**Flanged 12 V fan motor with built-in speed control**

**Who needs it**
- We supply fan units for room air purifiers to a large appliance maker, which reopens the price every year.
- The line needs one motor that bolts on, plugs in and is replaced whole. Nobody will repair it in the field.

**Volume and price**
- 300,000 a year.
- Cost at our gate €5.50 or less, with room to fall.

**Performance**
- 12 V DC, 15 W input.
- 1,300 rpm at 0.07 N·m; 2,500 rpm unloaded; 0.11 N·m for starting.
- Runs day and night: 20,000 hours without maintenance.
- Carries a 0.3 kg impeller and survives 30 N sideways on the shaft, 10 mm ahead of the mounting face.

**What it must fit**
- Flat panel with M4 screws at 120°, on a circle of either 88 mm or 111 mm. Only the shaft may project through the mounting face.
- Impeller with a 6 mm bore, driven by a flat (5.5 mm across it) and held by an M6 × 1 right-hand nut. Thread 10 mm long, its tip 20 mm ahead of the mounting face.
- Three-way XH plug, 2.5 mm pitch: plus, ground and speed command (15.6 kHz pulses or 0 to 3.75 V).

**Size and mass**
- At most 48 mm deep behind the mounting face.
- Motor and mounting points within a 135 mm circle.
- At most 550 g.

**Environment and safety**
- Dry rooms, 0 to 40 °C, with lint in the air: no open vents.
- A 40 N pull on the lead must not reach its electrical joints.
- Plastic that touches the windings: flame class V-0.

---

**What the impeller asks**

At 1,300 rpm (136 rad/s), 0.07 N·m is 9.5 W at the shaft. From 15 W, that leaves 5.5 W of heat in a housing without vents. The 0.3 kg impeller weighs only 3 N, so the 30 N side load sizes the shaft and bearings. Running for 20,000 hours rules out a brushed motor, since brushes wear and shed dust inside a closed can. So I need a brushless motor with its driver on board.

Gearing would add noise and cost for a torque that a direct drive can reach. The rotor therefore sits on the impeller's own shaft.

**Rotor outside, coils inside**

The first choice is which side of the air gap turns. M4 heads on the 88 mm circle leave about 80 mm for the body. With an inner rotor, the housing, yoke and wound teeth take some 15 mm a side, leaving a gap about 50 mm across. With an outer rotor I get 57 mm. Torque goes with diameter squared times length, so the inner rotor needs about 1.3 times the stack. That would still fit in 48 mm, so space doesn't decide it.

Winding does. Twelve coils a motor make 3.6 million coils a year. On an outer-rotor stator the slots open outward, where a winder reaches them easily. The price is a fixed cover round the spinning cup.

I take twelve slots and ten poles. Eight poles would cog 24 times a turn and use the winding less well; ten cog 60 times, more weakly. The cost aim chooses the magnet: a bonded ferrite ring, 63.9 mm outside, 57 mm inside and 16 mm long. Neodymium would shorten the motor, but I have depth to spare and no money to spare. The stack is 24 sheets of 0.5 mm, 56 mm across, which leaves an air gap of 0.5 mm. The magnet overhangs the 12 mm stack by 2 mm at each end.

Each tooth carries 34 turns of 0.5 mm wire. I estimate 0.0447 N·m/A and 1.07 ohm between phases, both still to be measured. On 12 V that gives 12 / 0.0447 = 268 rad/s, or 2,560 rpm before friction; with a 35th turn it would be 2,490, slightly under the 2,500 asked. At the rated point 1.7 A gives 0.076 N·m, enough for 0.07 and the drag. It needs 136 × 0.0447 + 1.7 × 1.07 = 7.9 V, so the driver has voltage in hand. I set the driver's limit at 2.6 A, where the winding gives 0.116 N·m, about 0.11 at the shaft; 2.5 A would give 0.112, too little once the drag is taken off. The lead's plug is rated 3 A.

**Keeping half a millimetre of air**

One bearing in the flange and one in the cover would give a longer span, but their alignment would hang on two pressed sheets and the joint between them. I put both in one aluminium tower inside the stator, and turn both bearing seats and the stator's seat in one chucking. Aluminium also helps the mass: the same tower in zinc would weigh about 35 g more.

Plain bushes would be cheaper, but an overhung impeller running day and night would wear play into them. I use two 608 ball bearings, 24.2 mm between centres. The 30 N load acts 15.8 mm ahead of the front centre, so the front bearing sees 30 × 40 / 24.2 = 50 N and the rear one 20 N. Both are small against a 608's static rating of over 1 kN. The magnet's middle lies between the two bearings.

The front outer ring is pressed into the tower and bonded. The rear ring slides, and a 28 N wave washer pushes it backward. That force returns through hub, shaft, E-clip and shim, so neither bearing has play.

In bending, the shaft's weakest section is the 5 mm clip groove. Its far edge is 11.9 mm from the load, so the stress is 30 × 11.9 / 12.3 = 29 MPa. An impeller nut drawn to 1 N·m pulls with about 830 N and adds 830 / 19.6 = 42 MPa. Annealed stainless steel 420 yields at about 345 MPa, nearly five times the sum of 71. In running, only the impeller's 3 N bends the turning shaft: about 3 MPa, or 15 with a notch factor of 5, far too little for fatigue.

**Sheet steel round the outside**

At 300,000 a year I want parts that leave a press nearly finished. The flange is 1.21 mm galvanised strip, with a 3.8 mm dish that sinks the three tower screws and the bearing behind the mounting face. Its ears have M4 holes on the 88 mm circle and radial slots on the 111 mm one. The cover is drawn from 0.91 mm strip. Three tabs on the flange centre it and are folded round its rim, which saves screws and tapped holes. The motor can't be opened again, and the brief allows that.

The rotor cup is drawn too, with a shoulder that sets the magnet's depth. A turned brass hub joins it to the shaft. The stator sheets come from a progressive die that pegs them into a finished stack. Two insulators of flame-rated PBT slip into the slots from the ends.

**Board, lead and heat**

The cup closes the rear of the stator, so winding ends can only leave at the front. The driver board goes there, a 68 mm ring round the tower. Three Hall latches on its back face the magnet's end, 3.5 mm from the board. Three posts of the front insulator carry the board, so the four soldered pins carry only current. A polyester film insulates the flange opposite the board.

The three wires leave through a rubber grommet in a notch of the cover. A cable tie round them bears on the grommet's inner face, so a pull ends in the cover's wall and not in the solder.

Cover and flange have about 0.019 m² of outer surface. At 10 W/m²K, 5.5 W warms them by roughly 29 K. With the shaft held, the winding alone takes 2.6² × 1.07 = 7.2 W, so thermistors beside the half bridges must cut the drive.

**Closing it last**

The stator is wound, then gets its board, grommet and tie. The tower takes its front bearing and is screwed to the flange. The stator slides on from behind, followed by washer, rear bearing and rotor; shim and clip go on from the front. The motor is programmed and run open, because folding the tabs is final.

**Check against the brief**

- Rated point, 1,300 rpm at 0.07 N·m from 12 V and 15 W: to be tested; the estimate reaches it.
- Unloaded speed: to be tested; the estimate just reaches it. The rated point's 0.006 N·m of drag draws 0.13 A and costs 0.14 V, which leaves (12 − 0.14) / 0.0447 = 265 rad/s, or 2,530 rpm. That is only 1% in hand, and drag grows with speed, so a sample's unloaded speed must be measured before release; if it is short, 33 turns a tooth must replace the 34.
- Starting torque, 0.11 N·m: to be tested, but 0.116 − 0.006 = 0.110 leaves nothing in hand, and torque dips between commutation steps. The driver's limit must first rise, within the plug's 3 A.
- 20,000 hours: to be tested. Bearing load is no concern; grease and the board's capacitor are. Their life must be worked out at the temperature inside, which is above the housing's.
- Impeller and 30 N side load: met, with 50 N on the front bearing and about 71 MPa in the shaft, nut included. The E-clip under the nut's pull is to be checked against its rated load, then tested.
- Panel, shaft end and plug: met. The E-clip, the foremost part round the shaft, stays 1.1 mm behind the mounting face. The response to the speed command is to be tested once the controller is programmed.
- Depth: met, 42 mm.
- Circle: met, just over 120 mm across the ear tips.
- Mass: my first estimate is 430 g. Adding flange and cover 160, tower group 40, stator 135, board and lead 20 and rotor 120 gives 475 g. Both meet 550 g; a sample must be weighed.
- No open vents: met; bearing shields and grommet close the openings.
- 0 to 40 °C: to be tested; with some 29 K of warming, the housing reaches about 69 °C in the warmest room.
- Lead pull, 40 N: to be tested, since it depends on the tie's grip.
- V-0 plastic at the windings: met by the PBT grade.
- €5.50: not costed; a priced parts list is needed before release. Ferrite, pressed strip, the folded joint and standard bearings serve it.

The weak spot for the user is the impeller nut. The shaft has no shoulder in front, so the impeller seats on the E-clip. Its bore must be round up to 9 mm ahead of the mounting face, where the flat ends, or it stops there instead. I limit the nut to 1 N·m, which already puts about 1 / (0.2 × 0.006) = 830 N on the clip. The fitting instructions must say so, and the buyer has yet to confirm that bore and torque suit the impeller. The rotor turns anticlockwise seen from the shaft's end, so the load tightens the nut. There is no brake; the impeller coasts down.

design.py (build123d, millimetres) builds the pieces and their assembly, and ends with product, the parts list, where each made piece names the folder of its shop programs. Its other words: bodies: what moves as one, the first standing still; joins: how the copies of a body hold; joints: a tree, each at 0 in the pose drawn; flexible: thin and springy; cables: drawn only; order: each copy with the way it comes from, and how far; show: about six seconds of the product at work; stands: false if it is held, hung or bolted down; mounted: what a wall, door or bench holds; set: formed after fitting; part_of: the larger machine; in_place: wound, tied or threaded where it sits; carries: the load of its use; yearly: how many are made in a year; spec: the ratings, loads, sizes and flows of such a product; drives: what moves each axis; tools: tool points with their payload. Part 1 of 2:

FILE: design.py
"""Flanged outer-rotor brushless motor, 12 V 15 W, with its driver inside."""
import math

from build123d import *

# In the motor's own frame z runs along the shaft, from the flange's front face toward the load.

# Flange
FLANGE_D = 86
FLANGE_T = 1.21  # 18 gauge strip
EAR_ANGLE = 90  # the first of three
EAR_TIP_R = 60
EAR_TIP_W = 9
EAR_ROOT_W = 20
EAR_CORNER = 1.5
MOUNT_HOLE_D = 4.5  # M4 clearance
MOUNT_HOLE_R = 44
MOUNT_SLOT_R = 55.5
MOUNT_SLOT_L = 6
DISH_DEPTH = 3.8
DISH_R = 19.5  # where floor and wall would meet
DISH_SLOPE = 55
DISH_BEND = 2.5
CENTRE_HOLE_D = 22.2  # the front bearing centres the tower in it, and is bonded to it
TAB_ANGLE = EAR_ANGLE + 60
TAB_W = 4.5
TAB_FOLD_R = 41
TAB_LAP = 1.8  # behind the cover's rim
TAB_CORNER = 0.6  # at the tip, to lead the cover's slots on
RELIEF_W = 2.8
RELIEF_R = 39.8
RELIEF_CORNER = 0.8
SCREW_ANGLE = 40
SCREW_R = 15.5
SCREW_HOLE_D = 3.4
LUG_ANGLE = SCREW_ANGLE + 60
LUG_W = 5.2
LUG_IN_R = 11.4
LUG_OUT_R = 12.8
LUG_PLAY = 0.2

# Cover
COVER_D = 73
COVER_T = 0.91  # 20 gauge strip
COVER_BACK = 42  # behind the flange's front face
COVER_BEND = 3
RIM_D = 85.6
RIM_BEND = 2
RIM_RELIEF_D = 9  # an M4 head or nut at an inner mounting hole lies flat on the flange
TAB_PLAY = 0.15

# Lead, grommet and plug
WIRE_D = 1.5
WIRE_PITCH = 2.5
LEAD_ANGLE = -50
LEAD_Z = -6
LEAD_PAD_R = 23.5
BUNDLE_D = 3.3  # round the three wires
NOTCH_W = 7  # at its floor
NOTCH_FLARE = 12  # degrees a side
NOTCH_Z = -9.5
NOTCH_CORNER = 1
GROMMET_IN_R = 33.3
GROMMET_OUT_R = 38.5
GROMMET_LIP = 1.5
GROMMET_PLAY = 0.15  # each side of the cover's wall
GROMMET_LEAD = 0.6  # each side of the groove's mouth
GROMMET_SQUEEZE = 0.5  # the crimped cover presses it onto the flange
GROMMET_FOOT_W = 4
GROMMET_FOOT_T = 1.5
GROMMET_PEG_R = 31.2
GROMMET_PEG_D = 2.4  # tight in the board
GROMMET_PEG_L = 2.8
TIE_W = 2.5
TIE_T = 1
TIE_HEAD = (5, 4.7, 3.6)
TIE_TURN = 210  # its head lies midway between board and flange
PLUG_L = 10
PLUG_W = 8.2
PLUG_T = 4.1  # for an XH header
PLUG_COLLAR_L = 2.7
PLUG_COLLAR_W = 9.8
PLUG_CAVITY = (1.9, 2.6)
PLUG_WINDOW = (3, 1.2)
PLUG_WINDOW_AT = 6.8
PLUG_RIB = (0.8, 0.7)  # two keys on the far face
CONTACT_FROM = 2.5
CONTACT_L = 6.5
PLUG_AT = (32.4, 30.8, 6.5)
PLUG_HEADING = 42
PLUG_DROOP = 15

# Bearings: 608ZZ, with C3 play for the pressed seat
BEARING_BORE = 8
BEARING_D = 22
BEARING_W = 7
BEARING_CORNER = 0.3
INNER_RING_D = 12.1
SHIELD_D = 19.2
SHIELD_SLITS = 12  # in its curled rim
SHIELD_SLIT_W = 0.3
FRONT_BEARING_Z = -2.3  # its front face
BEARING_SPAN = 24.2

# Preload washer
WAVE_OD = 21.7
WAVE_ID = 16.5
WAVE_T = 0.25
WAVE_HIGH = 0.8  # as fitted; 1.5 when free

# Tower
FOOT_D = 38
FOOT_T = 3
BOSS_W = 6
BOSS_H = 6.9
TUBE_D = 27.4  # at the stator's shoulder
STATOR_SEAT_D = 25.92
WAIST_D = (19.4, 18.4)  # as cast, behind the front and before the rear bearing
FRONT_SEAT_D = 21.985  # N6: a mean ring is tight to 50 K of warming, and retaining compound holds it beyond
REAR_SEAT_D = 22.02  # H7, sliding
KEYWAY_W = 2.6
KEYWAY_R = 12.2
CAST_DRAFT = 1.5
CAST_FILLET = 0.8
CAST_STOCK = 0.3
LEAD_IN = 0.4

# Stator
TEETH = 12
STATOR_ANGLE = 70  # tooth 0 and the first key
STATOR_D = 56
STATOR_BORE = 26
STACK_Z = -20  # its front face
LAMINATION_T = 0.5
LAMINATIONS = 24
TOOTH_W = 3.6
YOKE_R = 16.3
SHOE_R = 25.8
SLOT_OPENING = 2.4
SLOT_CORNER = 0.5
KEYS = 2
KEY_W = 2.2
KEY_R = 12.4
PEGS = 6  # interlocks, on every second tooth
PEG_R = 21
PEG_D = 1.22
PEG_H = 0.25
PIT_D = 1.2

# Insulators, coils and pins
PLATE_T = 1
PLATE_ID = 28.4
PLATE_OD = 54.8
PLATE_CHAMFER = 0.5
LINER_T = 1.2  # from the iron, with the play
LINER_DEPTH = 5.8
LINER_PLAY = 0.1
COLLAR_R = 16.5
COLLAR_H = 3.4
GUIDE_R = 15.2  # the rear wall that the long link wires are drawn round
GUIDE_H = 4.6
HOOK_L = 1.2
HOOK_W = 2.4
HOOK_T = 1
CHEEK_R = 26.05
CHEEK_H = 4
WALL_T = 1
MOULD_DRAFT = 0.6
MOULD_FILLET = 0.3
POST_D = 2
POST_HEAD_D = 3.2  # heat staked over the board
POST_HEAD_H = 0.9
POST_CHAMFER = 0.3
POSTS = 3
POST_TOOTH = 3  # the first one's
LEDGE_H = 5.5  # a rib along the cheek, on both sides of a post
LEDGE_W = 4.6
LEDGE_T = 1.3
PIN_D = 1
PIN_L = 8
PIN_R = 15.7
PIN_BOSS_D = 2.9
PIN_DEPTH = 2.6  # moulded in so far
PIN_CHAMFER = 0.2
PIN_HEAD_D = 1.5  # anchors it in the plastic while it is soldered
PIN_HEAD_H = 0.5
# Teeth in winding order, from the phase pin to the star point. Seen from outside, teeth 0, 3, 4, 7, 8 and 11 are wound clockwise, the others anticlockwise.
PHASES = ((0, 1, 6, 7), (2, 3, 8, 9), (4, 5, 10, 11))
STAR_TOOTH = 9
COIL_R = 17.7  # where the first row starts
COIL_LAYERS = (2, 2, 2, 3, 3, 3, 3, 3, 3, 3, 3, 4)  # turns in each row, from the yoke outward
TURN_PITCH = 0.55
COIL_CORNER = 0.8
COIL_PLAY = 0.02
MAGNET_WIRE_D = 0.5
LINK_ROW = 4  # where a wire crosses to the next tooth or to a pin
LINK_LEVELS = (1.7, 2.4, 3.1)  # each phase's long link on the guide wall, behind the stack

# Board and film
BOARD_D = 68
BOARD_BORE = 28.6
BOARD_T = 1.6
BOARD_PIN_HOLE_D = 1.3
BOARD_WIRE_HOLE_D = 1
BOARD_POST_HOLE_D = 2.1
BOARD_PEG_HOLE_D = 2.2
FILM_OD = 65
FILM_ID = 49
FILM_T = 0.25

# Rotor
POLES = 10
AIR_GAP = 0.5
MAGNET_L = 16
MAGNET_CHAMFER = 0.8
MAGNET_Z = -18  # its front face, level with the cup's rim
GLUE_LINE = 0.05
ROTOR_BORE = 64
ROTOR_T = 0.91
ROTOR_DEPTH = 20
ROTOR_BEND = 1.8
ROTOR_STEP_D = 56  # the bore below the shoulder that the magnet stands on
ROTOR_STEP_BEND = 1.2  # restruck
HUB_NOSE_D = 11.5
HUB_FLANGE_D = 17
HUB_FLANGE_T = 2
HUB_SPIGOT_D = 12
HUB_SPIGOT_PLAY = 0.1  # before it is staked
HUB_HEAD_D = 14
HUB_KEY_D = 1.4  # notches in the cup that the staked spigot fills
HUB_KEYS = 4
HUB_HEAD_H = 0.6
HUB_BORE = 6  # H6
HUB_PRESS = 0.015  # p6, with retaining compound: the brass stays elastic (270 MPa), and the fit alone carries 4 N m
HUB_CHAMFER = 0.3

# Shaft. The impeller's hub seats on the E-clip, clear of the flat's end, and its nut is drawn to 1 N m at most; the flat only drives it.
SHAFT_D = 6
SHAFT_TIP = 20
THREAD_L = 10
THREAD_PITCH = 1  # M6
FLAT_L = 11
FLAT_DEPTH = 0.5
TIP_CHAMFER = 0.7
CENTRE_D = 2.2  # 60 degree centre hole
JOURNAL_D = 7.995  # h5
SHAFT_CHAMFER = 0.3
SHAFT_CONE = 1  # from the journal down to the output end
SHAFT_SETBACK = 0.4  # the cone ends inside the bearing, so the shim always lies on the ring
SHIM_D = 10
SHIM_T = 0.5
CLIP_D = 11  # DIN 6799 size 5
CLIP_T = 0.7
CLIP_GROOVE_D = 5
CLIP_GROOVE_W = 0.8
CLIP_ANGLE = 15  # the way it opens

# Screws: ISO 7045 M3 x 6
SCREW_D = 3
SCREW_L = 6
SCREW_HEAD_D = 5.6
SCREW_HEAD_H = 2.4

# Places that follow from the sizes
AXIS_HEIGHT = FLANGE_D / 2
FOOT_Z = -DISH_DEPTH - FLANGE_T
REAR_BEARING_Z = FRONT_BEARING_Z - BEARING_SPAN
HUB_Z = REAR_BEARING_Z - BEARING_W
TOWER_L = FOOT_Z - HUB_Z
FRONT_SEAT_DEPTH = FOOT_Z - FRONT_BEARING_Z + BEARING_W
REAR_SEAT_DEPTH = BEARING_W + WAVE_HIGH
SHOULDER_DEPTH = FOOT_Z - STACK_Z
STACK_L = LAMINATIONS * LAMINATION_T
TOOTH_PITCH = 360 / TEETH
PIN_TEETH = (*(teeth[0] for teeth in PHASES), STAR_TOOTH)
BOARD_Z = STACK_Z + LEDGE_H
ROTOR_FLOOR_Z = MAGNET_Z - ROTOR_DEPTH
HUB_SEAT = HUB_Z - ROTOR_FLOOR_Z
HUB_L = HUB_SEAT + ROTOR_T + HUB_HEAD_H
SHAFT_END = HUB_Z - HUB_L
SHAFT_STEP = FRONT_BEARING_Z - SHAFT_SETBACK
CLIP_Z = FRONT_BEARING_Z + SHIM_T
GROOVE_Z = CLIP_Z + CLIP_T  # the flank that the clip bears on
COVER_H = COVER_BACK - FLANGE_T
TAB_BEND_L = math.pi * (COVER_T + FLANGE_T) / 4  # a quarter turn of the hem, unrolled
NOTCH_DEPTH = -NOTCH_Z - FLANGE_T
TIE_R = GROMMET_IN_R - TIE_HEAD[1] / 2

MOTOR = Plane((0, 0, AXIS_HEIGHT), x_dir=(0, 1, 0), z_dir=(1, 0, 0)).location
STATOR = MOTOR * Pos(0, 0, STACK_Z) * Rot(0, 0, STATOR_ANGLE)
LEAD = MOTOR * Rot(0, 0, LEAD_ANGLE)
PLUG = Pos(PLUG_AT) * Rot(0, 0, PLUG_HEADING) * Rot(0, PLUG_DROOP, 0) * Rot(90, 0, 0)
LEFT = (Align.MIN, Align.CENTER)
STANDING = (Align.CENTER, Align.CENTER, Align.MIN)


def tan(degrees):
    return math.tan(math.radians(degrees))


def polar(r, degrees):
    return r * math.cos(math.radians(degrees)), r * math.sin(math.radians(degrees))


def dish_line(behind, reach):
    """Corners and bend radii of the flange's section, at a depth behind its front face."""
    shift = behind * tan(DISH_SLOPE / 2)
    top = DISH_R + DISH_DEPTH / tan(DISH_SLOPE)
    points = [(0, -DISH_DEPTH - behind), (DISH_R + shift, -DISH_DEPTH - behind), (top + shift, -behind), (reach, -behind)]
    return points, [DISH_BEND + behind, DISH_BEND + FLANGE_T - behind]


def flange_outline():
    """Disc, three ears, and the roots of the three tabs between their reliefs."""
    root = math.sqrt(FLANGE_D**2 - EAR_ROOT_W**2) / 2
    with BuildSketch() as outline:
        Circle(FLANGE_D / 2)
        with PolarLocations(0, 3, EAR_ANGLE):
            Polygon((root, -EAR_ROOT_W / 2), (EAR_TIP_R, -EAR_TIP_W / 2), (EAR_TIP_R, EAR_TIP_W / 2), (root, EAR_ROOT_W / 2), align=None)
        fillet([v for v in outline.vertices() if abs(v.Y) > 1], EAR_CORNER)
        with PolarLocations(RELIEF_R, 3, TAB_ANGLE):
            with Locations((0, (TAB_W + RELIEF_W) / 2), (0, -(TAB_W + RELIEF_W) / 2)):
                RectangleRounded(10, RELIEF_W, RELIEF_CORNER, align=LEFT, mode=Mode.SUBTRACT)
        with PolarLocations(TAB_FOLD_R, 3, TAB_ANGLE):
            Rectangle(10, TAB_W + RELIEF_W, align=LEFT, mode=Mode.SUBTRACT)
    return outline.sketch


def centre_opening():
    """The hole round the bearing, with a notch for each of the tower's lugs."""
    with BuildSketch() as opening:
        Circle(LUG_OUT_R + LUG_PLAY)
        with BuildSketch(mode=Mode.INTERSECT):
            Circle(CENTRE_HOLE_D / 2)
            with PolarLocations(0, 3, LUG_ANGLE):
                Rectangle(SCREW_R, LUG_W + 2 * LUG_PLAY, align=LEFT)
    return opening.sketch


def flange_tab(folded):
    """A tab on +x. It leaves the die standing square to the flange, where it centres and clocks the cover, and is then hemmed round the rim."""
    middle = -FLANGE_T - COVER_T / 2
    with BuildPart() as tab:
        with BuildSketch(Plane.XZ):
            with Locations((TAB_FOLD_R, middle)):
                Circle(COVER_T / 2 + FLANGE_T)
                Circle(COVER_T / 2, mode=Mode.SUBTRACT)
                Rectangle(5, 5, align=LEFT if folded else Align.MIN, mode=Mode.INTERSECT)
            if folded:
                with Locations((TAB_FOLD_R, middle - COVER_T / 2)):
                    Rectangle(TAB_LAP, FLANGE_T, align=Align.MAX)
            else:
                with Locations((TAB_FOLD_R + COVER_T / 2, middle)):
                    Rectangle(FLANGE_T, TAB_BEND_L + TAB_LAP, align=(Align.MIN, Align.MAX))
        extrude(amount=TAB_W / 2, both=True)
        tip = tab.faces().sort_by(Axis.X if folded else Axis.Z)[0]
        fillet(tip.edges().group_by(SortBy.LENGTH)[0], TAB_CORNER)
    return tab.part


def make_flange(folded=True):
    with BuildPart() as flange:
        with BuildSketch(Plane.XZ):
            with BuildLine():
                front, back = [FilletPolyline(points, radius=radii) for points, radii in (dish_line(t, EAR_TIP_R + 2) for t in (0, FLANGE_T))]
                Line(front @ 0, back @ 0)
                Line(front @ 1, back @ 1)
            make_face()
        revolve()
        extrude(flange_outline(), amount=10, both=True, mode=Mode.INTERSECT)
        with BuildSketch():
            add(centre_opening())
            with PolarLocations(SCREW_R, 3, SCREW_ANGLE):
                Circle(SCREW_HOLE_D / 2)
            with PolarLocations(MOUNT_HOLE_R, 3, EAR_ANGLE):
                Circle(MOUNT_HOLE_D / 2)
            with PolarLocations(MOUNT_SLOT_R, 3, EAR_ANGLE):
                SlotOverall(MOUNT_SLOT_L, MOUNT_HOLE_D)
        extrude(amount=-10, mode=Mode.SUBTRACT)
        with PolarLocations(0, 3, TAB_ANGLE):
            add(flange_tab(folded))
    return flange.part


def cover_line(outward, reach):
    """Corners and bend radii of the cover's section, at a depth outward from its inside."""
    r, floor = COVER_D / 2 - COVER_T + outward, COVER_T - COVER_H - outward
    return [(0, floor), (r, floor), (r, -outward), (reach, -outward)], [COVER_BEND + outward, RIM_BEND + COVER_T - outward]


def notch_outline(wider=0, depth=NOTCH_DEPTH):
    """The lead's notch, seen from outside. It flares toward the rim, so it finds the grommet and closes on it only when home."""
    floor, mouth = (NOTCH_W / 2 + wider + (NOTCH_DEPTH + z) * tan(NOTCH_FLARE) for z in (-depth, GROMMET_SQUEEZE))
    with BuildSketch() as notch:
        Polygon((-floor, -depth), (floor, -depth), (mouth, GROMMET_SQUEEZE), (-mouth, GROMMET_SQUEEZE), align=None)
        fillet(notch.vertices().group_by(Axis.Y)[0], NOTCH_CORNER)
    return notch.sketch


def make_cover():
    """The rim's front face lies at z = 0 and the lead's notch on +x."""
    with BuildPart() as cover:
        with BuildSketch(Plane.XZ):
            with BuildLine():
                inside, outside = [FilletPolyline(points, radius=radii) for points, radii in (cover_line(t, RIM_D / 2) for t in (0, COVER_T))]
                Line(inside @ 0, outside @ 0)
                Line(inside @ 1, outside @ 1)
            make_face()
        revolve()
        with BuildSketch():
            with PolarLocations(TAB_FOLD_R, 3, TAB_ANGLE - LEAD_ANGLE):
                Rectangle(5, TAB_W + 2 * TAB_PLAY, align=LEFT)
            with PolarLocations(MOUNT_HOLE_R, 3, EAR_ANGLE - LEAD_ANGLE):
                Circle(RIM_RELIEF_D / 2)
        extrude(amount=-COVER_T, mode=Mode.SUBTRACT)
        with BuildSketch(Plane.YZ.offset(GROMMET_IN_R)):
            add(notch_outline())
        extrude(amount=RIM_D / 2, mode=Mode.SUBTRACT)
    return cover.part


def grommet_foot():
    """The foot's top and underside in the cover's frame; the squeeze lifts it off the board."""
    under = BOARD_Z + BOARD_T + FLANGE_T + GROMMET_SQUEEZE
    return under + GROMMET_FOOT_T, under


def make_grommet():
    """In the cover's frame: a wedge that fills the notch, a lip inside the wall, a toe outside it, and a foot whose peg holds it on the board until the cover comes."""
    inner, outer = COVER_D / 2 - COVER_T - GROMMET_PLAY, COVER_D / 2 + GROMMET_PLAY
    mouth, (top, under) = -NOTCH_DEPTH - GROMMET_LIP, grommet_foot()
    with BuildPart() as grommet:
        with BuildSketch(Plane.YZ.offset(GROMMET_IN_R)):  # lip
            add(notch_outline(GROMMET_LIP, -under))
        extrude(amount=inner - GROMMET_IN_R)
        with BuildSketch(Plane.YZ.offset(GROMMET_OUT_R)):  # toe
            with Locations((0, mouth)):
                Rectangle(NOTCH_W - 2 * NOTCH_CORNER, GROMMET_LIP, align=(Align.CENTER, Align.MIN))
        extrude(amount=inner - GROMMET_OUT_R)
        with BuildSketch(Plane.XZ):  # groove for the wall
            Polygon((inner, 1), (inner, -NOTCH_DEPTH), (inner - GROMMET_LEAD, mouth), (inner - GROMMET_LEAD, under), (outer + GROMMET_LEAD, under),
                    (outer + GROMMET_LEAD, mouth), (outer, -NOTCH_DEPTH), (outer, 1), align=None)
        revolve(mode=Mode.SUBTRACT)
        with BuildSketch(Plane.YZ.offset(GROMMET_IN_R)):  # wedge
            add(notch_outline())
        extrude(amount=GROMMET_OUT_R - GROMMET_IN_R)
        with BuildSketch(Plane.XY.offset(under)):  # foot
            with Locations((GROMMET_PEG_R, 0)):
                Circle(GROMMET_FOOT_W / 2)
                Rectangle(GROMMET_IN_R - GROMMET_PEG_R, GROMMET_FOOT_W, align=LEFT)
        extrude(amount=top - under)
        with Locations((GROMMET_PEG_R, 0, under - GROMMET_PEG_L)):
            Cylinder(GROMMET_PEG_D / 2, GROMMET_PEG_L, align=STANDING)
        chamfer(grommet.edges().sort_by(Axis.Z)[0], LEAD_IN)
        with BuildSketch(Plane.YZ):
            with Locations((0, LEAD_Z + FLANGE_T)):
                Circle(BUNDLE_D / 2)
        extrude(amount=GROMMET_OUT_R, mode=Mode.SUBTRACT)
    return grommet.part


def make_tie():
    """Drawn tight round the lead, which runs along z. It bears on the grommet, so a pull ends in the cover's wall."""
    r, (length, width, height) = BUNDLE_D / 2, TIE_HEAD
    with BuildPart() as tie:
        with Locations((-r - TIE_T / 2, -r - height / 2)):
            Box(length, height, width)
            fillet(tie.edges().filter_by(Axis.Y), length / 5)
            Box(2 * TIE_T, height, TIE_W + 0.6, mode=Mode.SUBTRACT)
            Box(TIE_T, height, TIE_W)  # the tail, cut flush
        with BuildSketch():
            Circle(r + TIE_T)
            Rectangle(r + TIE_T, r + TIE_T, align=Align.MAX)
            Circle(r, mode=Mode.SUBTRACT)
            Rectangle(r, r, align=Align.MAX, mode=Mode.SUBTRACT)
        extrude(amount=TIE_W / 2, both=True)
    return tie.part


def make_film():
    with BuildPart() as film:
        with BuildSketch():
            Circle(FILM_OD / 2)
            Circle(FILM_ID / 2, mode=Mode.SUBTRACT)
        extrude(amount=FILM_T)
    return film.part


def tower_casting():
    """The die casting, with stock on the seats. Its foot's face lies at z = 0."""
    slope, stock, end = tan(CAST_DRAFT), CAST_STOCK, -TOWER_L - CAST_STOCK
    front, rear = -FRONT_SEAT_DEPTH + stock, -TOWER_L + REAR_SEAT_DEPTH - stock
    foot, tube, seat, bore = FOOT_D / 2 + stock, TUBE_D / 2, STATOR_SEAT_D / 2 + stock, BEARING_D / 2 - stock
    with BuildPart() as boss:  # for a screw, with a web to the tube
        for depth in (FOOT_T / 2, BOSS_H):
            with BuildSketch(Plane.XY.offset(-depth)):
                r = BOSS_W / 2 + (BOSS_H - depth) * slope
                Circle(r)
                Rectangle(BOSS_W / 2 + 0.5, 2 * r, align=(Align.MAX, Align.CENTER))
        loft()
    with BuildPart() as lug:  # clocks the tower in the flange
        for height in (0, FLANGE_T):
            with BuildSketch(Plane.XY.offset(height)):
                lean = 4 * height * slope
                Rectangle(SCREW_R, LUG_W - 2 * lean, align=LEFT)
                Circle(LUG_OUT_R - lean, mode=Mode.INTERSECT)
                Circle(LUG_IN_R + lean, mode=Mode.SUBTRACT)
        loft()
    with BuildPart() as keyway:  # clocks the stator
        for depth in (SHOULDER_DEPTH, TOWER_L + 1):
            with BuildSketch(Plane.XY.offset(-depth)):
                lean = (depth - SHOULDER_DEPTH) * slope
                with Locations((-lean / 2, 0)):
                    RectangleRounded(4, KEYWAY_W + 2 * lean, CAST_FILLET / 2, align=LEFT)
        loft()
    with BuildPart() as casting:
        with BuildSketch(Plane.XZ):
            with BuildLine():
                Polyline((bore, 0), (foot, 0), (foot - FOOT_T * slope, -FOOT_T), (tube + (SHOULDER_DEPTH - FOOT_T) * slope, -FOOT_T),
                         (tube, -SHOULDER_DEPTH), (seat, end), (bore, end),
                         (bore - 1.5 * REAR_SEAT_DEPTH * slope, rear), (WAIST_D[1] / 2, rear), (WAIST_D[1] / 2, rear + stock), (WAIST_D[0] / 2, front - stock), (WAIST_D[0] / 2, front),
                         (bore - 2 * FRONT_SEAT_DEPTH * slope, front), close=True)
            make_face()
        revolve()
        with PolarLocations(SCREW_R, 3, SCREW_ANGLE):
            add(boss.part)
        fillet([e for e in casting.edges() if -BOSS_H - 0.01 < (e @ 0.5).Z < 0.01 - FOOT_T and tube < math.hypot((e @ 0.5).X, (e @ 0.5).Y) < tube + 0.5], CAST_FILLET)
        with PolarLocations(0, 3, LUG_ANGLE):
            add(lug.part)
        with PolarLocations(KEYWAY_R, KEYS, STATOR_ANGLE):
            add(keyway.part, mode=Mode.SUBTRACT)
    return casting.part


def make_tower():
    front, rear, seat = FRONT_SEAT_D / 2, REAR_SEAT_D / 2, STATOR_SEAT_D / 2
    with BuildPart() as tower:
        add(tower_casting())
        with BuildSketch(Plane.XZ):  # what the lathe takes off
            Polygon((0, 0), (0, -FRONT_SEAT_DEPTH), (front, -FRONT_SEAT_DEPTH), (front, -LEAD_IN), (front + LEAD_IN, 0), align=None)
            Polygon((0, REAR_SEAT_DEPTH - TOWER_L), (0, -TOWER_L - 1), (FOOT_D / 2, -TOWER_L - 1), (FOOT_D / 2, -SHOULDER_DEPTH), (seat, -SHOULDER_DEPTH), (seat, LEAD_IN - TOWER_L),
                    (seat - LEAD_IN, -TOWER_L), (rear + LEAD_IN, -TOWER_L), (rear, LEAD_IN - TOWER_L), (rear, REAR_SEAT_DEPTH - TOWER_L), align=None)
            Polygon((FOOT_D / 2 - LEAD_IN, 0), (FOOT_D / 2, -LEAD_IN), (FOOT_D / 2, -BOSS_H), (FOOT_D, -BOSS_H), (FOOT_D, 0), align=None)
        revolve(mode=Mode.SUBTRACT)
        with BuildSketch():
            with PolarLocations(SCREW_R, 3, SCREW_ANGLE):
                Circle(SCREW_D / 2)
        extrude(amount=-BOSS_H, mode=Mode.SUBTRACT)
    return tower.part


def slot_side(inset, opening):
    """A slot lies about +x. Corners of its upper half, set in from the iron: root, tooth root, under the shoe, and at the opening."""
    half = math.radians(TOOTH_PITCH / 2)
    along, across = Vector(math.cos(half), math.sin(half)), Vector(math.sin(half), -math.cos(half))
    root, shoe, flank = YOKE_R + inset, SHOE_R - inset, TOOTH_W / 2 + inset
    corners = [along * root + across * flank, along * shoe + across * flank]
    return [(root / math.cos(half), 0), *((p.X, p.Y) for p in corners), ((shoe - opening / 2 * math.sin(half)) / math.cos(half), opening / 2)]


def slot_sketch(inset, opening, corner, through=True):
    """One slot; through: with its opening, out past the stator's rim."""
    side = slot_side(inset, opening) + [(STATOR_D / 2 + 1, opening / 2)] * through
    with BuildSketch() as slot:
        Polygon(*[(x, -y) for x, y in side[1:]], *side[:0:-1], side[0], align=None)
        fillet([v for v in slot.vertices() if any(math.dist((v.X, abs(v.Y)), p) < 0.01 for p in side[1:3])], corner)
    return slot.sketch


def stator_bore():
    with BuildSketch() as bore:
        Circle(STATOR_BORE / 2)
        with PolarLocations(KEY_R, KEYS):
            RectangleRounded(2, KEY_W, SLOT_CORNER / 2, align=LEFT, mode=Mode.SUBTRACT)
    return bore.sketch


def peg_places():
    return [polar(PEG_R, 360 / PEGS * k) for k in range(PEGS)]


def lamination_outline():
    with BuildSketch() as outline:
        Circle(STATOR_D / 2)
        with PolarLocations(0, TEETH, TOOTH_PITCH / 2):
            add(slot_sketch(0, SLOT_OPENING, SLOT_CORNER), mode=Mode.SUBTRACT)
        add(stator_bore(), mode=Mode.SUBTRACT)
    return outline.sketch


def make_lamination():
    """All sheets lie the same way: the blanking stroke presses each one's half-sheared pegs into the pits of the last, and the stack leaves the die whole."""
    with BuildPart() as lamination:
        extrude(lamination_outline(), amount=LAMINATION_T)
        with Locations(peg_places()):
            Cylinder(PEG_D / 2, LAMINATION_T + PEG_H, align=STANDING)
            Cylinder(PIT_D / 2, PEG_H, align=STANDING, mode=Mode.SUBTRACT)
    return lamination.part


def make_end_lamination():
    """The stack's first sheet: the peg punches are driven right through, so its face is flat and it parts from the stack before."""
    with BuildPart() as lamination:
        extrude(lamination_outline(), amount=LAMINATION_T)
        with Locations(peg_places()):
            Cylinder(PIT_D / 2, LAMINATION_T, align=STANDING, mode=Mode.SUBTRACT)
    return lamination.part


def insulator_form(collar_r, collar_h):
    """The plate lies on the stack at z = 0; the liners reach down into the slots, collar and cheeks hold the coils."""
    slope = tan(MOULD_DRAFT)
    lean, top = LINER_DEPTH * slope, CHEEK_H + 1
    with BuildPart() as liner:
        loft([slot_sketch(LINER_PLAY, SLOT_OPENING, SLOT_CORNER, False), Pos(0, 0, -LINER_DEPTH) * slot_sketch(LINER_PLAY + lean, SLOT_OPENING, SLOT_CORNER, False)])
    with BuildPart() as window:
        levels = ((-LINER_DEPTH, lean), (0, 0), (top, top * slope))
        loft([Pos(0, 0, z) * slot_sketch(LINER_T - wider, SLOT_OPENING + 0.2 + 2 * wider, SLOT_CORNER / 2) for z, wider in levels], ruled=True)
    with BuildPart() as edge_break:  # where the wire turns over the tooth
        with BuildSketch(Plane.YZ.offset(YOKE_R + LINER_T)):
            flank = TOOTH_W / 2 + LINER_T
            with Locations((flank, PLATE_T), (-flank, PLATE_T)):
                RegularPolygon(PLATE_CHAMFER, 4)
        extrude(amount=SHOE_R - YOKE_R - 2 * LINER_T)
    with BuildPart() as insulator:
        with BuildSketch(Plane.XZ) as section:
            Polygon((PLATE_ID / 2, 0), (PLATE_OD / 2, 0), (PLATE_OD / 2 - PLATE_T * slope, PLATE_T), (PLATE_ID / 2 + PLATE_T * slope, PLATE_T), align=None)
            for r, height in ((collar_r, collar_h), (CHEEK_R, CHEEK_H)):
                with Locations((r, 0)):
                    Trapezoid(WALL_T, height, 90 - MOULD_DRAFT, align=(Align.CENTER, Align.MIN))
            fillet([v for v in section.vertices() if v.Y > 0.1 and PLATE_ID / 2 + MOULD_FILLET < v.X < PLATE_OD / 2 - MOULD_FILLET], MOULD_FILLET)
        revolve()
        with PolarLocations(0, TEETH, TOOTH_PITCH / 2):
            add(liner.part)
            add(window.part, mode=Mode.SUBTRACT)
        with PolarLocations(0, TEETH):
            add(edge_break.part, mode=Mode.SUBTRACT)
    return insulator.part


def hook_window():
    """The room under a hook on +x, through the plate: the core rises through it to form the hook's underside."""
    with BuildPart() as window:
        with BuildSketch(Plane.XY.offset(GUIDE_H - HOOK_T)):
            with Locations((GUIDE_R + WALL_T / 2 - 0.15, 0)):
                Rectangle(HOOK_L + 0.25, HOOK_W + 0.2, align=LEFT)
        extrude(amount=HOOK_T - GUIDE_H, taper=-MOULD_DRAFT)
    return window.part


def make_rear_insulator():
    """Its collar is a guide wall: the long link wires are drawn tight round it, under a hook at each tooth."""
    with BuildPart() as insulator:
        add(insulator_form(GUIDE_R, GUIDE_H))
        with BuildSketch(Plane.XY.offset(GUIDE_H - HOOK_T)):
            with PolarLocations(GUIDE_R, TEETH):
                Rectangle(WALL_T / 2 + HOOK_L, HOOK_W, align=LEFT)
        extrude(amount=HOOK_T, taper=MOULD_DRAFT)
        with PolarLocations(0, TEETH):
            add(hook_window(), mode=Mode.SUBTRACT)
    return insulator.part


def post_tail():
    """How far a post stands out of the board before it is staked."""
    d = POST_D - 2 * (LEDGE_H + BOARD_T) * tan(MOULD_DRAFT)
    return round((POST_HEAD_H * POST_HEAD_D**2 + BOARD_T * (BOARD_POST_HOLE_D**2 - d**2)) / d**2, 1)


def board_post(staked):
    """The board lies on the ledge, which sets the Hall latches' gap; the post passes through it and is staked down."""
    height = LEDGE_H + (0 if staked else BOARD_T + post_tail())
    with BuildPart() as post:
        Cone(POST_D / 2, POST_D / 2 - height * tan(MOULD_DRAFT), height, align=STANDING)
        if staked:
            with Locations((0, 0, LEDGE_H)):
                Cylinder(BOARD_POST_HOLE_D / 2, BOARD_T, align=STANDING)
            with Locations((0, 0, LEDGE_H + BOARD_T)):
                Cylinder(POST_HEAD_D / 2, POST_HEAD_H, align=STANDING)
        chamfer(post.edges().sort_by(Axis.Z)[-1], POST_CHAMFER)
        with BuildSketch():
            RectangleRounded(LEDGE_T, LEDGE_W, MOULD_FILLET)
        extrude(amount=LEDGE_H, taper=MOULD_DRAFT)
    return post.part


def make_front_insulator(staked=True):
    """With bosses for the terminal pins, and three posts that carry the board."""
    pins = [polar(PIN_R, tooth * TOOTH_PITCH) for tooth in PIN_TEETH]
    with BuildPart() as insulator:
        add(insulator_form(COLLAR_R, COLLAR_H))
        with BuildSketch():
            with Locations(pins):
                Circle(PIN_BOSS_D / 2)
        extrude(amount=COLLAR_H, taper=MOULD_DRAFT)
        with PolarLocations(CHEEK_R, POSTS, POST_TOOTH * TOOTH_PITCH):
            add(board_post(staked))
        with Locations([(x, y, COLLAR_H - PIN_DEPTH) for x, y in pins]):
            add(make_pin(), mode=Mode.SUBTRACT)
    return insulator.part


def make_coil():
    """Round the tooth on +x, the stack's middle at z = 0; the turns lie close, and are drawn as one body"""
    width, height = TOOTH_W + 2 * (LINER_T + COIL_PLAY), STACK_L + 2 * PLATE_T
    with BuildPart() as coil:
        with BuildSketch(Plane.YZ.offset(COIL_R), mode=Mode.PRIVATE) as window:
            RectangleRounded(width, height, COIL_CORNER)
        with BuildSketch(Plane.XZ):
            for row, layers in enumerate(COIL_LAYERS):
                with Locations((COIL_R + row * TURN_PITCH, height / 2)):
                    Rectangle(TURN_PITCH, (layers - 0.5) * TURN_PITCH, align=Align.MIN)
                    with Locations((TURN_PITCH / 2, (layers - 0.5) * TURN_PITCH)):
                        Circle(MAGNET_WIRE_D / 2)
        sweep(path=window.sketch.wire())
    return coil.part


def make_pin():
    with BuildPart() as pin:
        Cylinder(PIN_D / 2, PIN_L, align=STANDING)
        chamfer(pin.edges().sort_by(Axis.Z)[-1], PIN_CHAMFER)
        Cylinder(PIN_HEAD_D / 2, PIN_HEAD_H, align=STANDING)
    return pin.part


def pin_places():
    """Where the three phase pins and the star pin pass through the board."""
    return [polar(PIN_R, STATOR_ANGLE + tooth * TOOTH_PITCH) for tooth in PIN_TEETH]


def post_places():
    """Where the front insulator's posts pass through the board."""
    return [polar(CHEEK_R, STATOR_ANGLE + POST_TOOTH * TOOTH_PITCH + 360 / POSTS * k) for k in range(POSTS)]


def lead_places():
    """Where the red, blue and black wires are soldered into the board."""
    (x, y), (u, v) = polar(LEAD_PAD_R, LEAD_ANGLE), polar(WIRE_PITCH, LEAD_ANGLE + 90)
    return [(x + k * u, y + k * v) for k in (-1, 0, 1)]


def make_board():
    with BuildPart() as board:
        with BuildSketch():
            Circle(BOARD_D / 2)
            Circle(BOARD_BORE / 2, mode=Mode.SUBTRACT)
            with Locations(pin_places()):
                Circle(BOARD_PIN_HOLE_D / 2, mode=Mode.SUBTRACT)
            with Locations(lead_places()):
                Circle(BOARD_WIRE_HOLE_D / 2, mode=Mode.SUBTRACT)
            with Locations(post_places()):
                Circle(BOARD_POST_HOLE_D / 2, mode=Mode.SUBTRACT)
            with Locations(polar(GROMMET_PEG_R, LEAD_ANGLE)):
                Circle(BOARD_PEG_HOLE_D / 2, mode=Mode.SUBTRACT)
        extrude(amount=BOARD_T)
    return board.part


def rotor_line(outward, height):
    """Corners and bend radii of the rotor cup's section, at a depth outward from its inside: floor, step, the magnet's shoulder and wall."""
    step, wall, shoulder = ROTOR_STEP_D / 2 + outward, ROTOR_BORE / 2 + outward, ROTOR_DEPTH - MAGNET_L - outward
    points = [(0, -outward), (step, -outward), (step, shoulder), (wall, shoulder), (wall, height)]
    return points, [ROTOR_BEND + outward, ROTOR_STEP_BEND + ROTOR_T - outward, ROTOR_STEP_BEND + outward]


def hub_opening():
    with BuildSketch() as opening:
        Circle(HUB_SPIGOT_D / 2)
        with PolarLocations(HUB_SPIGOT_D / 2, HUB_KEYS):
            Circle(HUB_KEY_D / 2)
    return opening.sketch


def make_rotor_cup():
    """The inside of its floor lies at z = 0."""
    with BuildPart() as cup:
        with BuildSketch(Plane.XZ):
            with BuildLine():
                inside, outside = [FilletPolyline(points, radius=radii) for points, radii in (rotor_line(t, ROTOR_DEPTH) for t in (0, ROTOR_T))]
                Line(inside @ 0, outside @ 0)
                Line(inside @ 1, outside @ 1)
            make_face()
        revolve()
        extrude(hub_opening(), amount=-ROTOR_T, mode=Mode.SUBTRACT)
    return cup.part


def make_magnet():
    with BuildPart() as magnet:
        with BuildSketch():
            Circle(ROTOR_BORE / 2 - GLUE_LINE)
            Circle(STATOR_D / 2 + AIR_GAP, mode=Mode.SUBTRACT)
        extrude(amount=-MAGNET_L)
        chamfer(magnet.edges().filter_by(GeomType.CIRCLE).group_by(SortBy.RADIUS)[-1], MAGNET_CHAMFER)
        chamfer(magnet.edges().filter_by(GeomType.CIRCLE).group_by(SortBy.RADIUS)[0], LEAD_IN)
    return magnet.part


def hub_tail():
    """How far the spigot stands out of the cup before it is staked."""
    turned = HUB_SPIGOT_D - HUB_SPIGOT_PLAY
    swell = (HUB_KEYS * HUB_KEY_D**2 / 2 + HUB_SPIGOT_D**2 - turned**2) * ROTOR_T
    return round((swell + HUB_HEAD_H * (HUB_HEAD_D**2 - HUB_BORE**2)) / (turned**2 - HUB_BORE**2), 2)


def make_hub(staked=True):
    """Its nose bears on the rear bearing's inner ring at z = 0."""
    with BuildPart() as hub:
        with BuildSketch():
            Circle(HUB_NOSE_D / 2)
        extrude(amount=-HUB_SEAT)
        with BuildSketch(Plane.XY.offset(-HUB_SEAT)):
            Circle(HUB_FLANGE_D / 2)
        extrude(amount=HUB_FLANGE_T)
        with BuildSketch(Plane.XY.offset(-HUB_SEAT)):
            Circle((HUB_SPIGOT_D - HUB_SPIGOT_PLAY) / 2)
        extrude(amount=-ROTOR_T - (0 if staked else hub_tail()))
        if staked:
            extrude(Pos(0, 0, -HUB_SEAT) * hub_opening(), amount=-ROTOR_T)
            with BuildSketch(Plane.XY.offset(-HUB_SEAT - ROTOR_T)):
                Circle(HUB_HEAD_D / 2)
            extrude(amount=-HUB_HEAD_H)
        Hole(HUB_BORE / 2)
        chamfer(hub.faces().sort_by(Axis.Z)[-1].edges(), HUB_CHAMFER)
    return hub.part


def make_shaft():
    """In the motor's frame, the flat toward -x."""
    end, journal, seat, c = SHAFT_D / 2, JOURNAL_D / 2, (HUB_BORE + HUB_PRESS) / 2, SHAFT_CHAMFER
    with BuildPart() as shaft:
        with BuildSketch(Plane.XZ):
            Polygon((0, SHAFT_END), (seat - c, SHAFT_END), (seat, SHAFT_END + c), (seat, HUB_Z), (journal, HUB_Z), (journal, SHAFT_STEP - SHAFT_CONE), (end, SHAFT_STEP),
                    (end, SHAFT_TIP - TIP_CHAMFER), (end - TIP_CHAMFER, SHAFT_TIP), (CENTRE_D / 2, SHAFT_TIP), (0, SHAFT_TIP - CENTRE_D / 2 / tan(30)), align=None)
            with Locations((CLIP_GROOVE_D / 2, GROOVE_Z)):
                Rectangle(1, CLIP_GROOVE_W, align=(Align.MIN, Align.MAX), mode=Mode.SUBTRACT)
        revolve()
        with BuildSketch(Plane.XY.offset(SHAFT_TIP)):
            with Locations((FLAT_DEPTH - end, 0)):
                Rectangle(1, SHAFT_D, align=(Align.MAX, Align.CENTER))
        extrude(amount=-FLAT_L, mode=Mode.SUBTRACT)
    return shaft.part


def make_inner_ring():
    with BuildPart() as ring:
        Cylinder(INNER_RING_D / 2, BEARING_W, align=STANDING)
        Hole(BEARING_BORE / 2)
        chamfer(ring.edges().filter_by(GeomType.CIRCLE).group_by(SortBy.RADIUS)[0], BEARING_CORNER)
    return ring.part


def make_outer_ring():
    """With its two pressed shields, each curled into a groove of the ring."""
    r, shield, bore, c = BEARING_D / 2, SHIELD_D / 2, INNER_RING_D / 2 + 0.25, BEARING_CORNER
    face = [(bore, 0.3), (shield - 1.5, 0.3), (shield - 1.1, 0.8), (shield - 0.8, 0.8), (shield - 0.6, 0.25), (shield - 0.2, 0.25), (shield, 0.6), (shield, 0), (r - c, 0), (r, c)]
    with BuildPart() as ring:
        with BuildSketch(Plane.XZ):
            Polygon(*face, *[(x, BEARING_W - z) for x, z in reversed(face)], align=None)
        revolve()
        with BuildSketch(Plane.XY, Plane.XY.offset(BEARING_W)):
            with PolarLocations(shield - 0.4, SHIELD_SLITS):
                Rectangle(0.7, SHIELD_SLIT_W)
        extrude(amount=0.55, both=True, mode=Mode.SUBTRACT)
    return ring.part


def make_wave_washer():
    wave = (WAVE_HIGH - WAVE_T) / 2
    rims = [Edge.make_spline([(*polar(d / 2, a), wave + polar(wave, 3 * a)[0]) for a in range(0, 360, 10)], periodic=True) for d in (WAVE_ID, WAVE_OD)]
    with BuildPart() as washer:
        extrude(Face.make_surface_from_curves(*rims), amount=WAVE_T, dir=(0, 0, 1))
    return washer.part


def make_shim():
    with BuildPart() as shim:
        Cylinder(SHIM_D / 2, SHIM_T, align=STANDING)
        Hole(SHAFT_D / 2 + 0.03)
    return shim.part


def make_clip():
    """Three prongs in the groove, open toward +x."""
    groove = CLIP_GROOVE_D / 2
    with BuildPart() as clip:
        with BuildSketch():
            Circle(CLIP_D / 2)
            Circle(groove, mode=Mode.SUBTRACT)
            Polygon((0, -0.82 * groove), (groove, -0.82 * groove), (CLIP_D / 2, -CLIP_D / 2.4), (CLIP_D / 2, CLIP_D / 2.4), (groove, 0.82 * groove), (0, 0.82 * groove), align=None, mode=Mode.SUBTRACT)
            with PolarLocations(0, 2, 95, 220):
                SlotArc(Edge.make_circle(1.15 * groove, start_angle=0, end_angle=60), 0.7 * groove, mode=Mode.SUBTRACT)
        extrude(amount=CLIP_T)
    return clip.part


def make_screw():
    with BuildPart() as screw:
        with BuildSketch(Plane.XZ):
            with BuildLine():
                Polyline((0, SCREW_HEAD_H), (0, -SCREW_L), (SCREW_D / 2 - 0.35, -SCREW_L), (SCREW_D / 2, 0.35 - SCREW_L), (SCREW_D / 2, 0), (SCREW_HEAD_D / 2, 0), (SCREW_HEAD_D / 2, 1))
                RadiusArc((SCREW_HEAD_D / 2, 1), (SCREW_HEAD_D / 2 - 1.4, SCREW_HEAD_H), -1.6)
                Line((SCREW_HEAD_D / 2 - 1.4, SCREW_HEAD_H), (0, SCREW_HEAD_H))
            make_face()
        revolve()
        with BuildSketch(Plane.XZ, Plane.YZ):  # cross recess
            Polygon((-0.5, 0.7), (0.5, 0.7), (1.6, SCREW_HEAD_H), (-1.6, SCREW_HEAD_H), align=None)
        extrude(amount=0.35, both=True, mode=Mode.SUBTRACT)
    return screw.part


def make_plug():
    """Its nose fits an XH header: the wires enter at x = 0, the contacts' windows face +z."""
    with BuildPart() as plug:
        with BuildSketch():
            Rectangle(PLUG_L, PLUG_W, align=LEFT)
            Rectangle(PLUG_COLLAR_L, PLUG_COLLAR_W, align=LEFT)
        extrude(amount=PLUG_T / 2, both=True)
        chamfer(plug.faces().sort_by(Axis.X)[-1].edges(), 0.3)
        with BuildSketch(Plane.XY.offset(-PLUG_T / 2)):
            with GridLocations(0, 2 * WIRE_PITCH, 1, 2):
                Rectangle(PLUG_L - 1, PLUG_RIB[0], align=LEFT)
        extrude(amount=-PLUG_RIB[1])
        with BuildSketch(Plane.YZ):
            with GridLocations(WIRE_PITCH, 0, 3, 1):
                Rectangle(*PLUG_CAVITY)
        extrude(amount=CONTACT_FROM + CONTACT_L, mode=Mode.SUBTRACT)
        with BuildSketch(Plane.YZ):  # mouths for the header's pins
            with GridLocations(WIRE_PITCH, 0, 3, 1):
                Rectangle(1, 1)
        extrude(amount=PLUG_L, mode=Mode.SUBTRACT)
        with BuildSketch():
            with Locations((PLUG_WINDOW_AT, 0)), GridLocations(0, WIRE_PITCH, 1, 3):
                Rectangle(*PLUG_WINDOW)
        extrude(amount=PLUG_T, mode=Mode.SUBTRACT)
    return plug.part


def make_contact():
    """Crimp socket; its lance catches in the housing's window."""
    with BuildPart() as contact:
        with BuildSketch(Plane.YZ.offset(CONTACT_FROM)):
            Rectangle(*PLUG_CAVITY)
        extrude(amount=CONTACT_L)
        with BuildSketch(Plane.YZ.offset(CONTACT_FROM + CONTACT_L)):
            Rectangle(0.7, 0.7)
        extrude(amount=-CONTACT_L / 2, mode=Mode.SUBTRACT)
        with BuildSketch(Plane.XZ):
            with Locations((PLUG_WINDOW_AT - PLUG_WINDOW[0] / 2, PLUG_CAVITY[1] / 2)):
                Polygon((0, 0), (2, 0), (0, 0.6), align=None)
        extrude(amount=0.4, both=True)
    return contact.part


def way_point(frame, point, direction):
    """A cable's point and direction, given in one of the frames above."""
    at = (frame * Pos(point)).position
    ahead = ((frame * Pos(Vector(point) + Vector(direction))).position - at).normalized()
    return ["frame", [round(v, 3) for v in at], [round(v, 3) for v in ahead]]


def lead_wire(place, cavity, finish, loose):
    """Up from the board, into the bundle through tie and grommet, round the flange's rim and on to the plug."""
    y, z = polar(WIRE_D / math.sqrt(3), 120 * place - 90)
    inside = [((LEAD_PAD_R, place * WIRE_PITCH, BOARD_Z + BOARD_T), (0, 0, 1)), *(((x, y, LEAD_Z + z), (1, 0, 0)) for x in (TIE_R - TIE_W / 2, GROMMET_OUT_R))]
    ends = [((x, cavity * WIRE_PITCH, 0), (1, 0, 0)) for x in (0, CONTACT_FROM)]
    through = [*(way_point(LEAD, *p) for p in inside), *(way_point(Location(), *p) for p in loose), *(way_point(PLUG, *p) for p in ends)]
    return {"d": WIRE_D, "finish": finish, "through": through}


def top_turn(row):
    """Radius of a coil's outermost turn in that row, and its height over the stack."""
    return COIL_R + (row + 0.5) * TURN_PITCH, PLATE_T + COIL_LAYERS[row] * TURN_PITCH


def winding_wire(points):
    """Enamelled wire through (tooth, point, direction), each in that tooth's frame."""
    return {"d": MAGNET_WIRE_D, "finish": "copper", "through": [way_point(STATOR * Rot(0, 0, tooth * TOOTH_PITCH), p, way) for tooth, p, way in points]}


def link_wire(first, last, level):
    """From one coil of a phase to the next, behind the stator: straight across a slot, or round the guide wall under its hooks."""
    if last == first + 1:
        r, height = top_turn(LINK_ROW)
        lean, between = tan(TOOTH_PITCH / 2), []
    else:
        (r, height), wall = top_turn(0), GUIDE_R + (WALL_T + MAGNET_WIRE_D) / 2
        lean, between = tan(TOOTH_PITCH), [(half / 2, (wall, 0, -STACK_L - level), (0, 1, 0)) for half in range(2 * first + 2, 2 * last - 1)]
    return winding_wire([(first, (r, 1, -STACK_L - height), (-lean, 1, 0)), *between, (last, (r, -1, -STACK_L - height), (lean, 1, 0))])


def pin_wire(pin, tooth):
    """From a terminal pin, over the collar, to a coil's end."""
    (r, height), z, side = top_turn(LINK_ROW), COLLAR_H + 1, (tooth > pin) - (tooth < pin)
    start = (pin, (PIN_R + PIN_D / 2, 0, z), (1, side, 0))
    if not side:
        return winding_wire([start, (tooth, (r, 0, height), (1, 0, -0.8))])
    return winding_wire([start, (pin + side, (r, 0, z), (0, side, 0)), (tooth, (r, 0, height), (0, side, -0.4))])

if __name__ == "__main__":
    lamination, coil, pin, screw, contact = make_lamination(), make_coil(), make_pin(), make_screw(), make_contact()
    inner_ring, outer_ring = make_inner_ring(), make_outer_ring()
    front_bearing, rear_bearing = (MOTOR * Pos(0, 0, z - BEARING_W) for z in (FRONT_BEARING_Z, REAR_BEARING_Z))
    assembly = Compound(children=[
        MOTOR * make_flange(),  # Flange-1
        LEAD * Pos(0, 0, -FLANGE_T) * make_cover(),  # Cover-1
        LEAD * Pos(0, 0, -FLANGE_T) * make_grommet(),  # Grommet-1
        LEAD * Pos(TIE_R, 0, LEAD_Z) * Rot(0, 90, 0) * Rot(0, 0, TIE_TURN) * make_tie(),  # Cable tie-1
        MOTOR * Pos(0, 0, -FLANGE_T - FILM_T) * make_film(),  # Insulating film-1
        MOTOR * Pos(0, 0, FOOT_Z) * make_tower(),  # Bearing tower-1
        *[MOTOR * Pos(*polar(SCREW_R, SCREW_ANGLE + 120 * k), -DISH_DEPTH) * screw for k in range(3)],  # Tower screw
        *[place * outer_ring for place in (front_bearing, rear_bearing)],  # Bearing outer ring
        *[place * inner_ring for place in (front_bearing, rear_bearing)],  # Bearing inner ring
        MOTOR * Pos(0, 0, REAR_BEARING_Z) * make_wave_washer(),  # Wave washer-1
        STATOR * Pos(0, 0, -LAMINATION_T) * make_end_lamination(),  # End lamination-1
        *[STATOR * Pos(0, 0, -k * LAMINATION_T) * lamination for k in range(2, LAMINATIONS + 1)],  # Stator lamination
        STATOR * make_front_insulator(),  # Front insulator-1
        STATOR * Pos(0, 0, -STACK_L) * Rot(180, 0, 0) * make_rear_insulator(),  # Rear insulator-1
        *[STATOR * Rot(0, 0, k * TOOTH_PITCH) * Pos(0, 0, -STACK_L / 2) * coil for k in range(TEETH)],  # Stator coil
        *[MOTOR * Pos(x, y, STACK_Z + COLLAR_H - PIN_DEPTH) * pin for x, y in pin_places()],  # Terminal pin
        MOTOR * Pos(0, 0, BOARD_Z) * make_board(),  # Driver board-1
        MOTOR * make_shaft(),  # Shaft-1
        MOTOR * Pos(0, 0, HUB_Z) * make_hub(),  # Rotor hub-1
        MOTOR * Pos(0, 0, ROTOR_FLOOR_Z) * make_rotor_cup(),  # Rotor cup-1
        MOTOR * Pos(0, 0, MAGNET_Z) * make_magnet(),  # Rotor magnet-1
        MOTOR * Pos(0, 0, FRONT_BEARING_Z) * make_shim(),  # Shim-1
        MOTOR * Pos(0, 0, CLIP_Z) * Rot(0, 0, CLIP_ANGLE) * make_clip(),  # E-clip-1
        PLUG * make_plug(),  # Plug-1
        *[PLUG * Pos(0, k * WIRE_PITCH, 0) * contact for k in (1, 0, -1)],  # Plug contact
    ])


def copies(name, count):
    return [f"{name}-{k + 1}" for k in range(count)]


def put(names, way=None, travel=None):
    return {"put": names, "from": way, "travel": travel} if way else {"put": names}


FRONT, REAR = [1, 0, 0], [-1, 0, 0]
STACK = ["End lamination-1", *copies("Stator lamination", LAMINATIONS - 1)]
PINS = copies("Terminal pin", len(PIN_TEETH))
SCREWS = copies("Tower screw", 3)
XH_PLUG = "plug for an XH header, long housing, 3 ways, 2.5 mm pitch, 3 A, with crimp contacts"

product = {
    "name": "Flanged brushless motor, 12 V 15 W",
    "yearly": 300000,
    "pieces": {
        "Flange": {"folder": "flange", "material": "galvanised steel DX51D", "finish": "#b4c4c4 zinc steel", "set": True},
        "Cover": {"folder": "cover", "material": "galvanised steel DX51D", "finish": "#b4c4c4 zinc steel"},
        "Grommet": {"folder": "grommet", "material": "rubber EPDM", "finish": "black rubber"},
        "Cable tie": {"bought": "cable tie 2.5 x 100, nylon, 80 N", "material": "pa66", "finish": "natural white nylon", "grams": 0.1, "flexible": True},  # with its tail cut off
        "Insulating film": {"folder": "film", "material": "PET", "finish": "white plastic"},
        "Bearing tower": {"folder": "tower", "material": "aluminium A380", "finish": "aluminium"},
        "Tower screw": {"bought": "ISO7045 M3x6", "finish": "nickel"},
        "Bearing outer ring": {"bought": "BEARING 608", "finish": "bright steel", "grams": 9},  # with the balls, cage and shields of a 608ZZ
        "Bearing inner ring": {"bought": "BEARING 608", "finish": "bright steel", "grams": 3},
        "Wave washer": {"bought": "wave spring washer for bearing 608, 21.7 x 16.5 x 0.25, 3 waves, 1.5 free, 28 N at 0.8", "material": "spring steel", "finish": "bright steel", "grams": 0.31, "flexible": True},
        "End lamination": {"folder": "end_lamination", "material": "electrical steel M400-50A", "finish": "steel"},
        "Stator lamination": {"folder": "lamination", "material": "electrical steel M400-50A", "finish": "steel"},
        "Front insulator": {"folder": "front_insulator", "material": "PBT-GF30 V0", "finish": "white plastic", "set": True},
        "Rear insulator": {"folder": "rear_insulator", "material": "PBT-GF30 V0", "finish": "white plastic"},
        "Stator coil": {"bought": f"enamelled copper winding wire {MAGNET_WIRE_D}, class F, {sum(COIL_LAYERS)} turns a tooth", "material": "copper", "finish": "copper", "grams": 2.6},
        "Terminal pin": {"folder": "pin", "material": "brass C260", "finish": "tin"},
        "Driver board": {"folder": "board", "material": "FR4", "finish": "green plastic"},
        "Shaft": {"folder": "shaft", "material": "stainless steel 420", "finish": "stainless steel",
                  "threads": [{"male": True, "d": SHAFT_D, "pitch": THREAD_PITCH, "from": [0, 0, SHAFT_TIP], "to": [0, 0, SHAFT_TIP - THREAD_L]}]},
        "Rotor hub": {"folder": "hub", "material": "brass C260", "finish": "brass", "set": True},
        "Rotor cup": {"folder": "rotor_cup", "material": "galvanised steel DX51D", "finish": "zinc steel"},
        "Rotor magnet": {"bought": f"bonded ferrite ring magnet 63.9 x 57 x {MAGNET_L}, anisotropic, 0.25 T, {POLES} poles inside", "material": "bonded ferrite", "finish": "dark grey plastic", "grams": 38},
        "Shim": {"bought": "shim ring 6 x 10 x 0.5, steel", "material": "steel", "finish": "blackened steel", "grams": 0.2},
        "E-clip": {"bought": "DIN6799 5", "finish": "steel"},
        "Plug": {"bought": XH_PLUG, "material": "PA6", "finish": "white plastic", "grams": 0.25},
        "Plug contact": {"bought": XH_PLUG, "material": "phosphor bronze", "finish": "tin", "grams": 0.06},
    },
    "bodies": {
        "frame": ["Flange-1"],
        "rotor": ["Shaft-1", "Rotor hub-1", "Rotor cup-1", "Rotor magnet-1", "Shim-1", "E-clip-1", *copies("Bearing inner ring", 2)],
    },
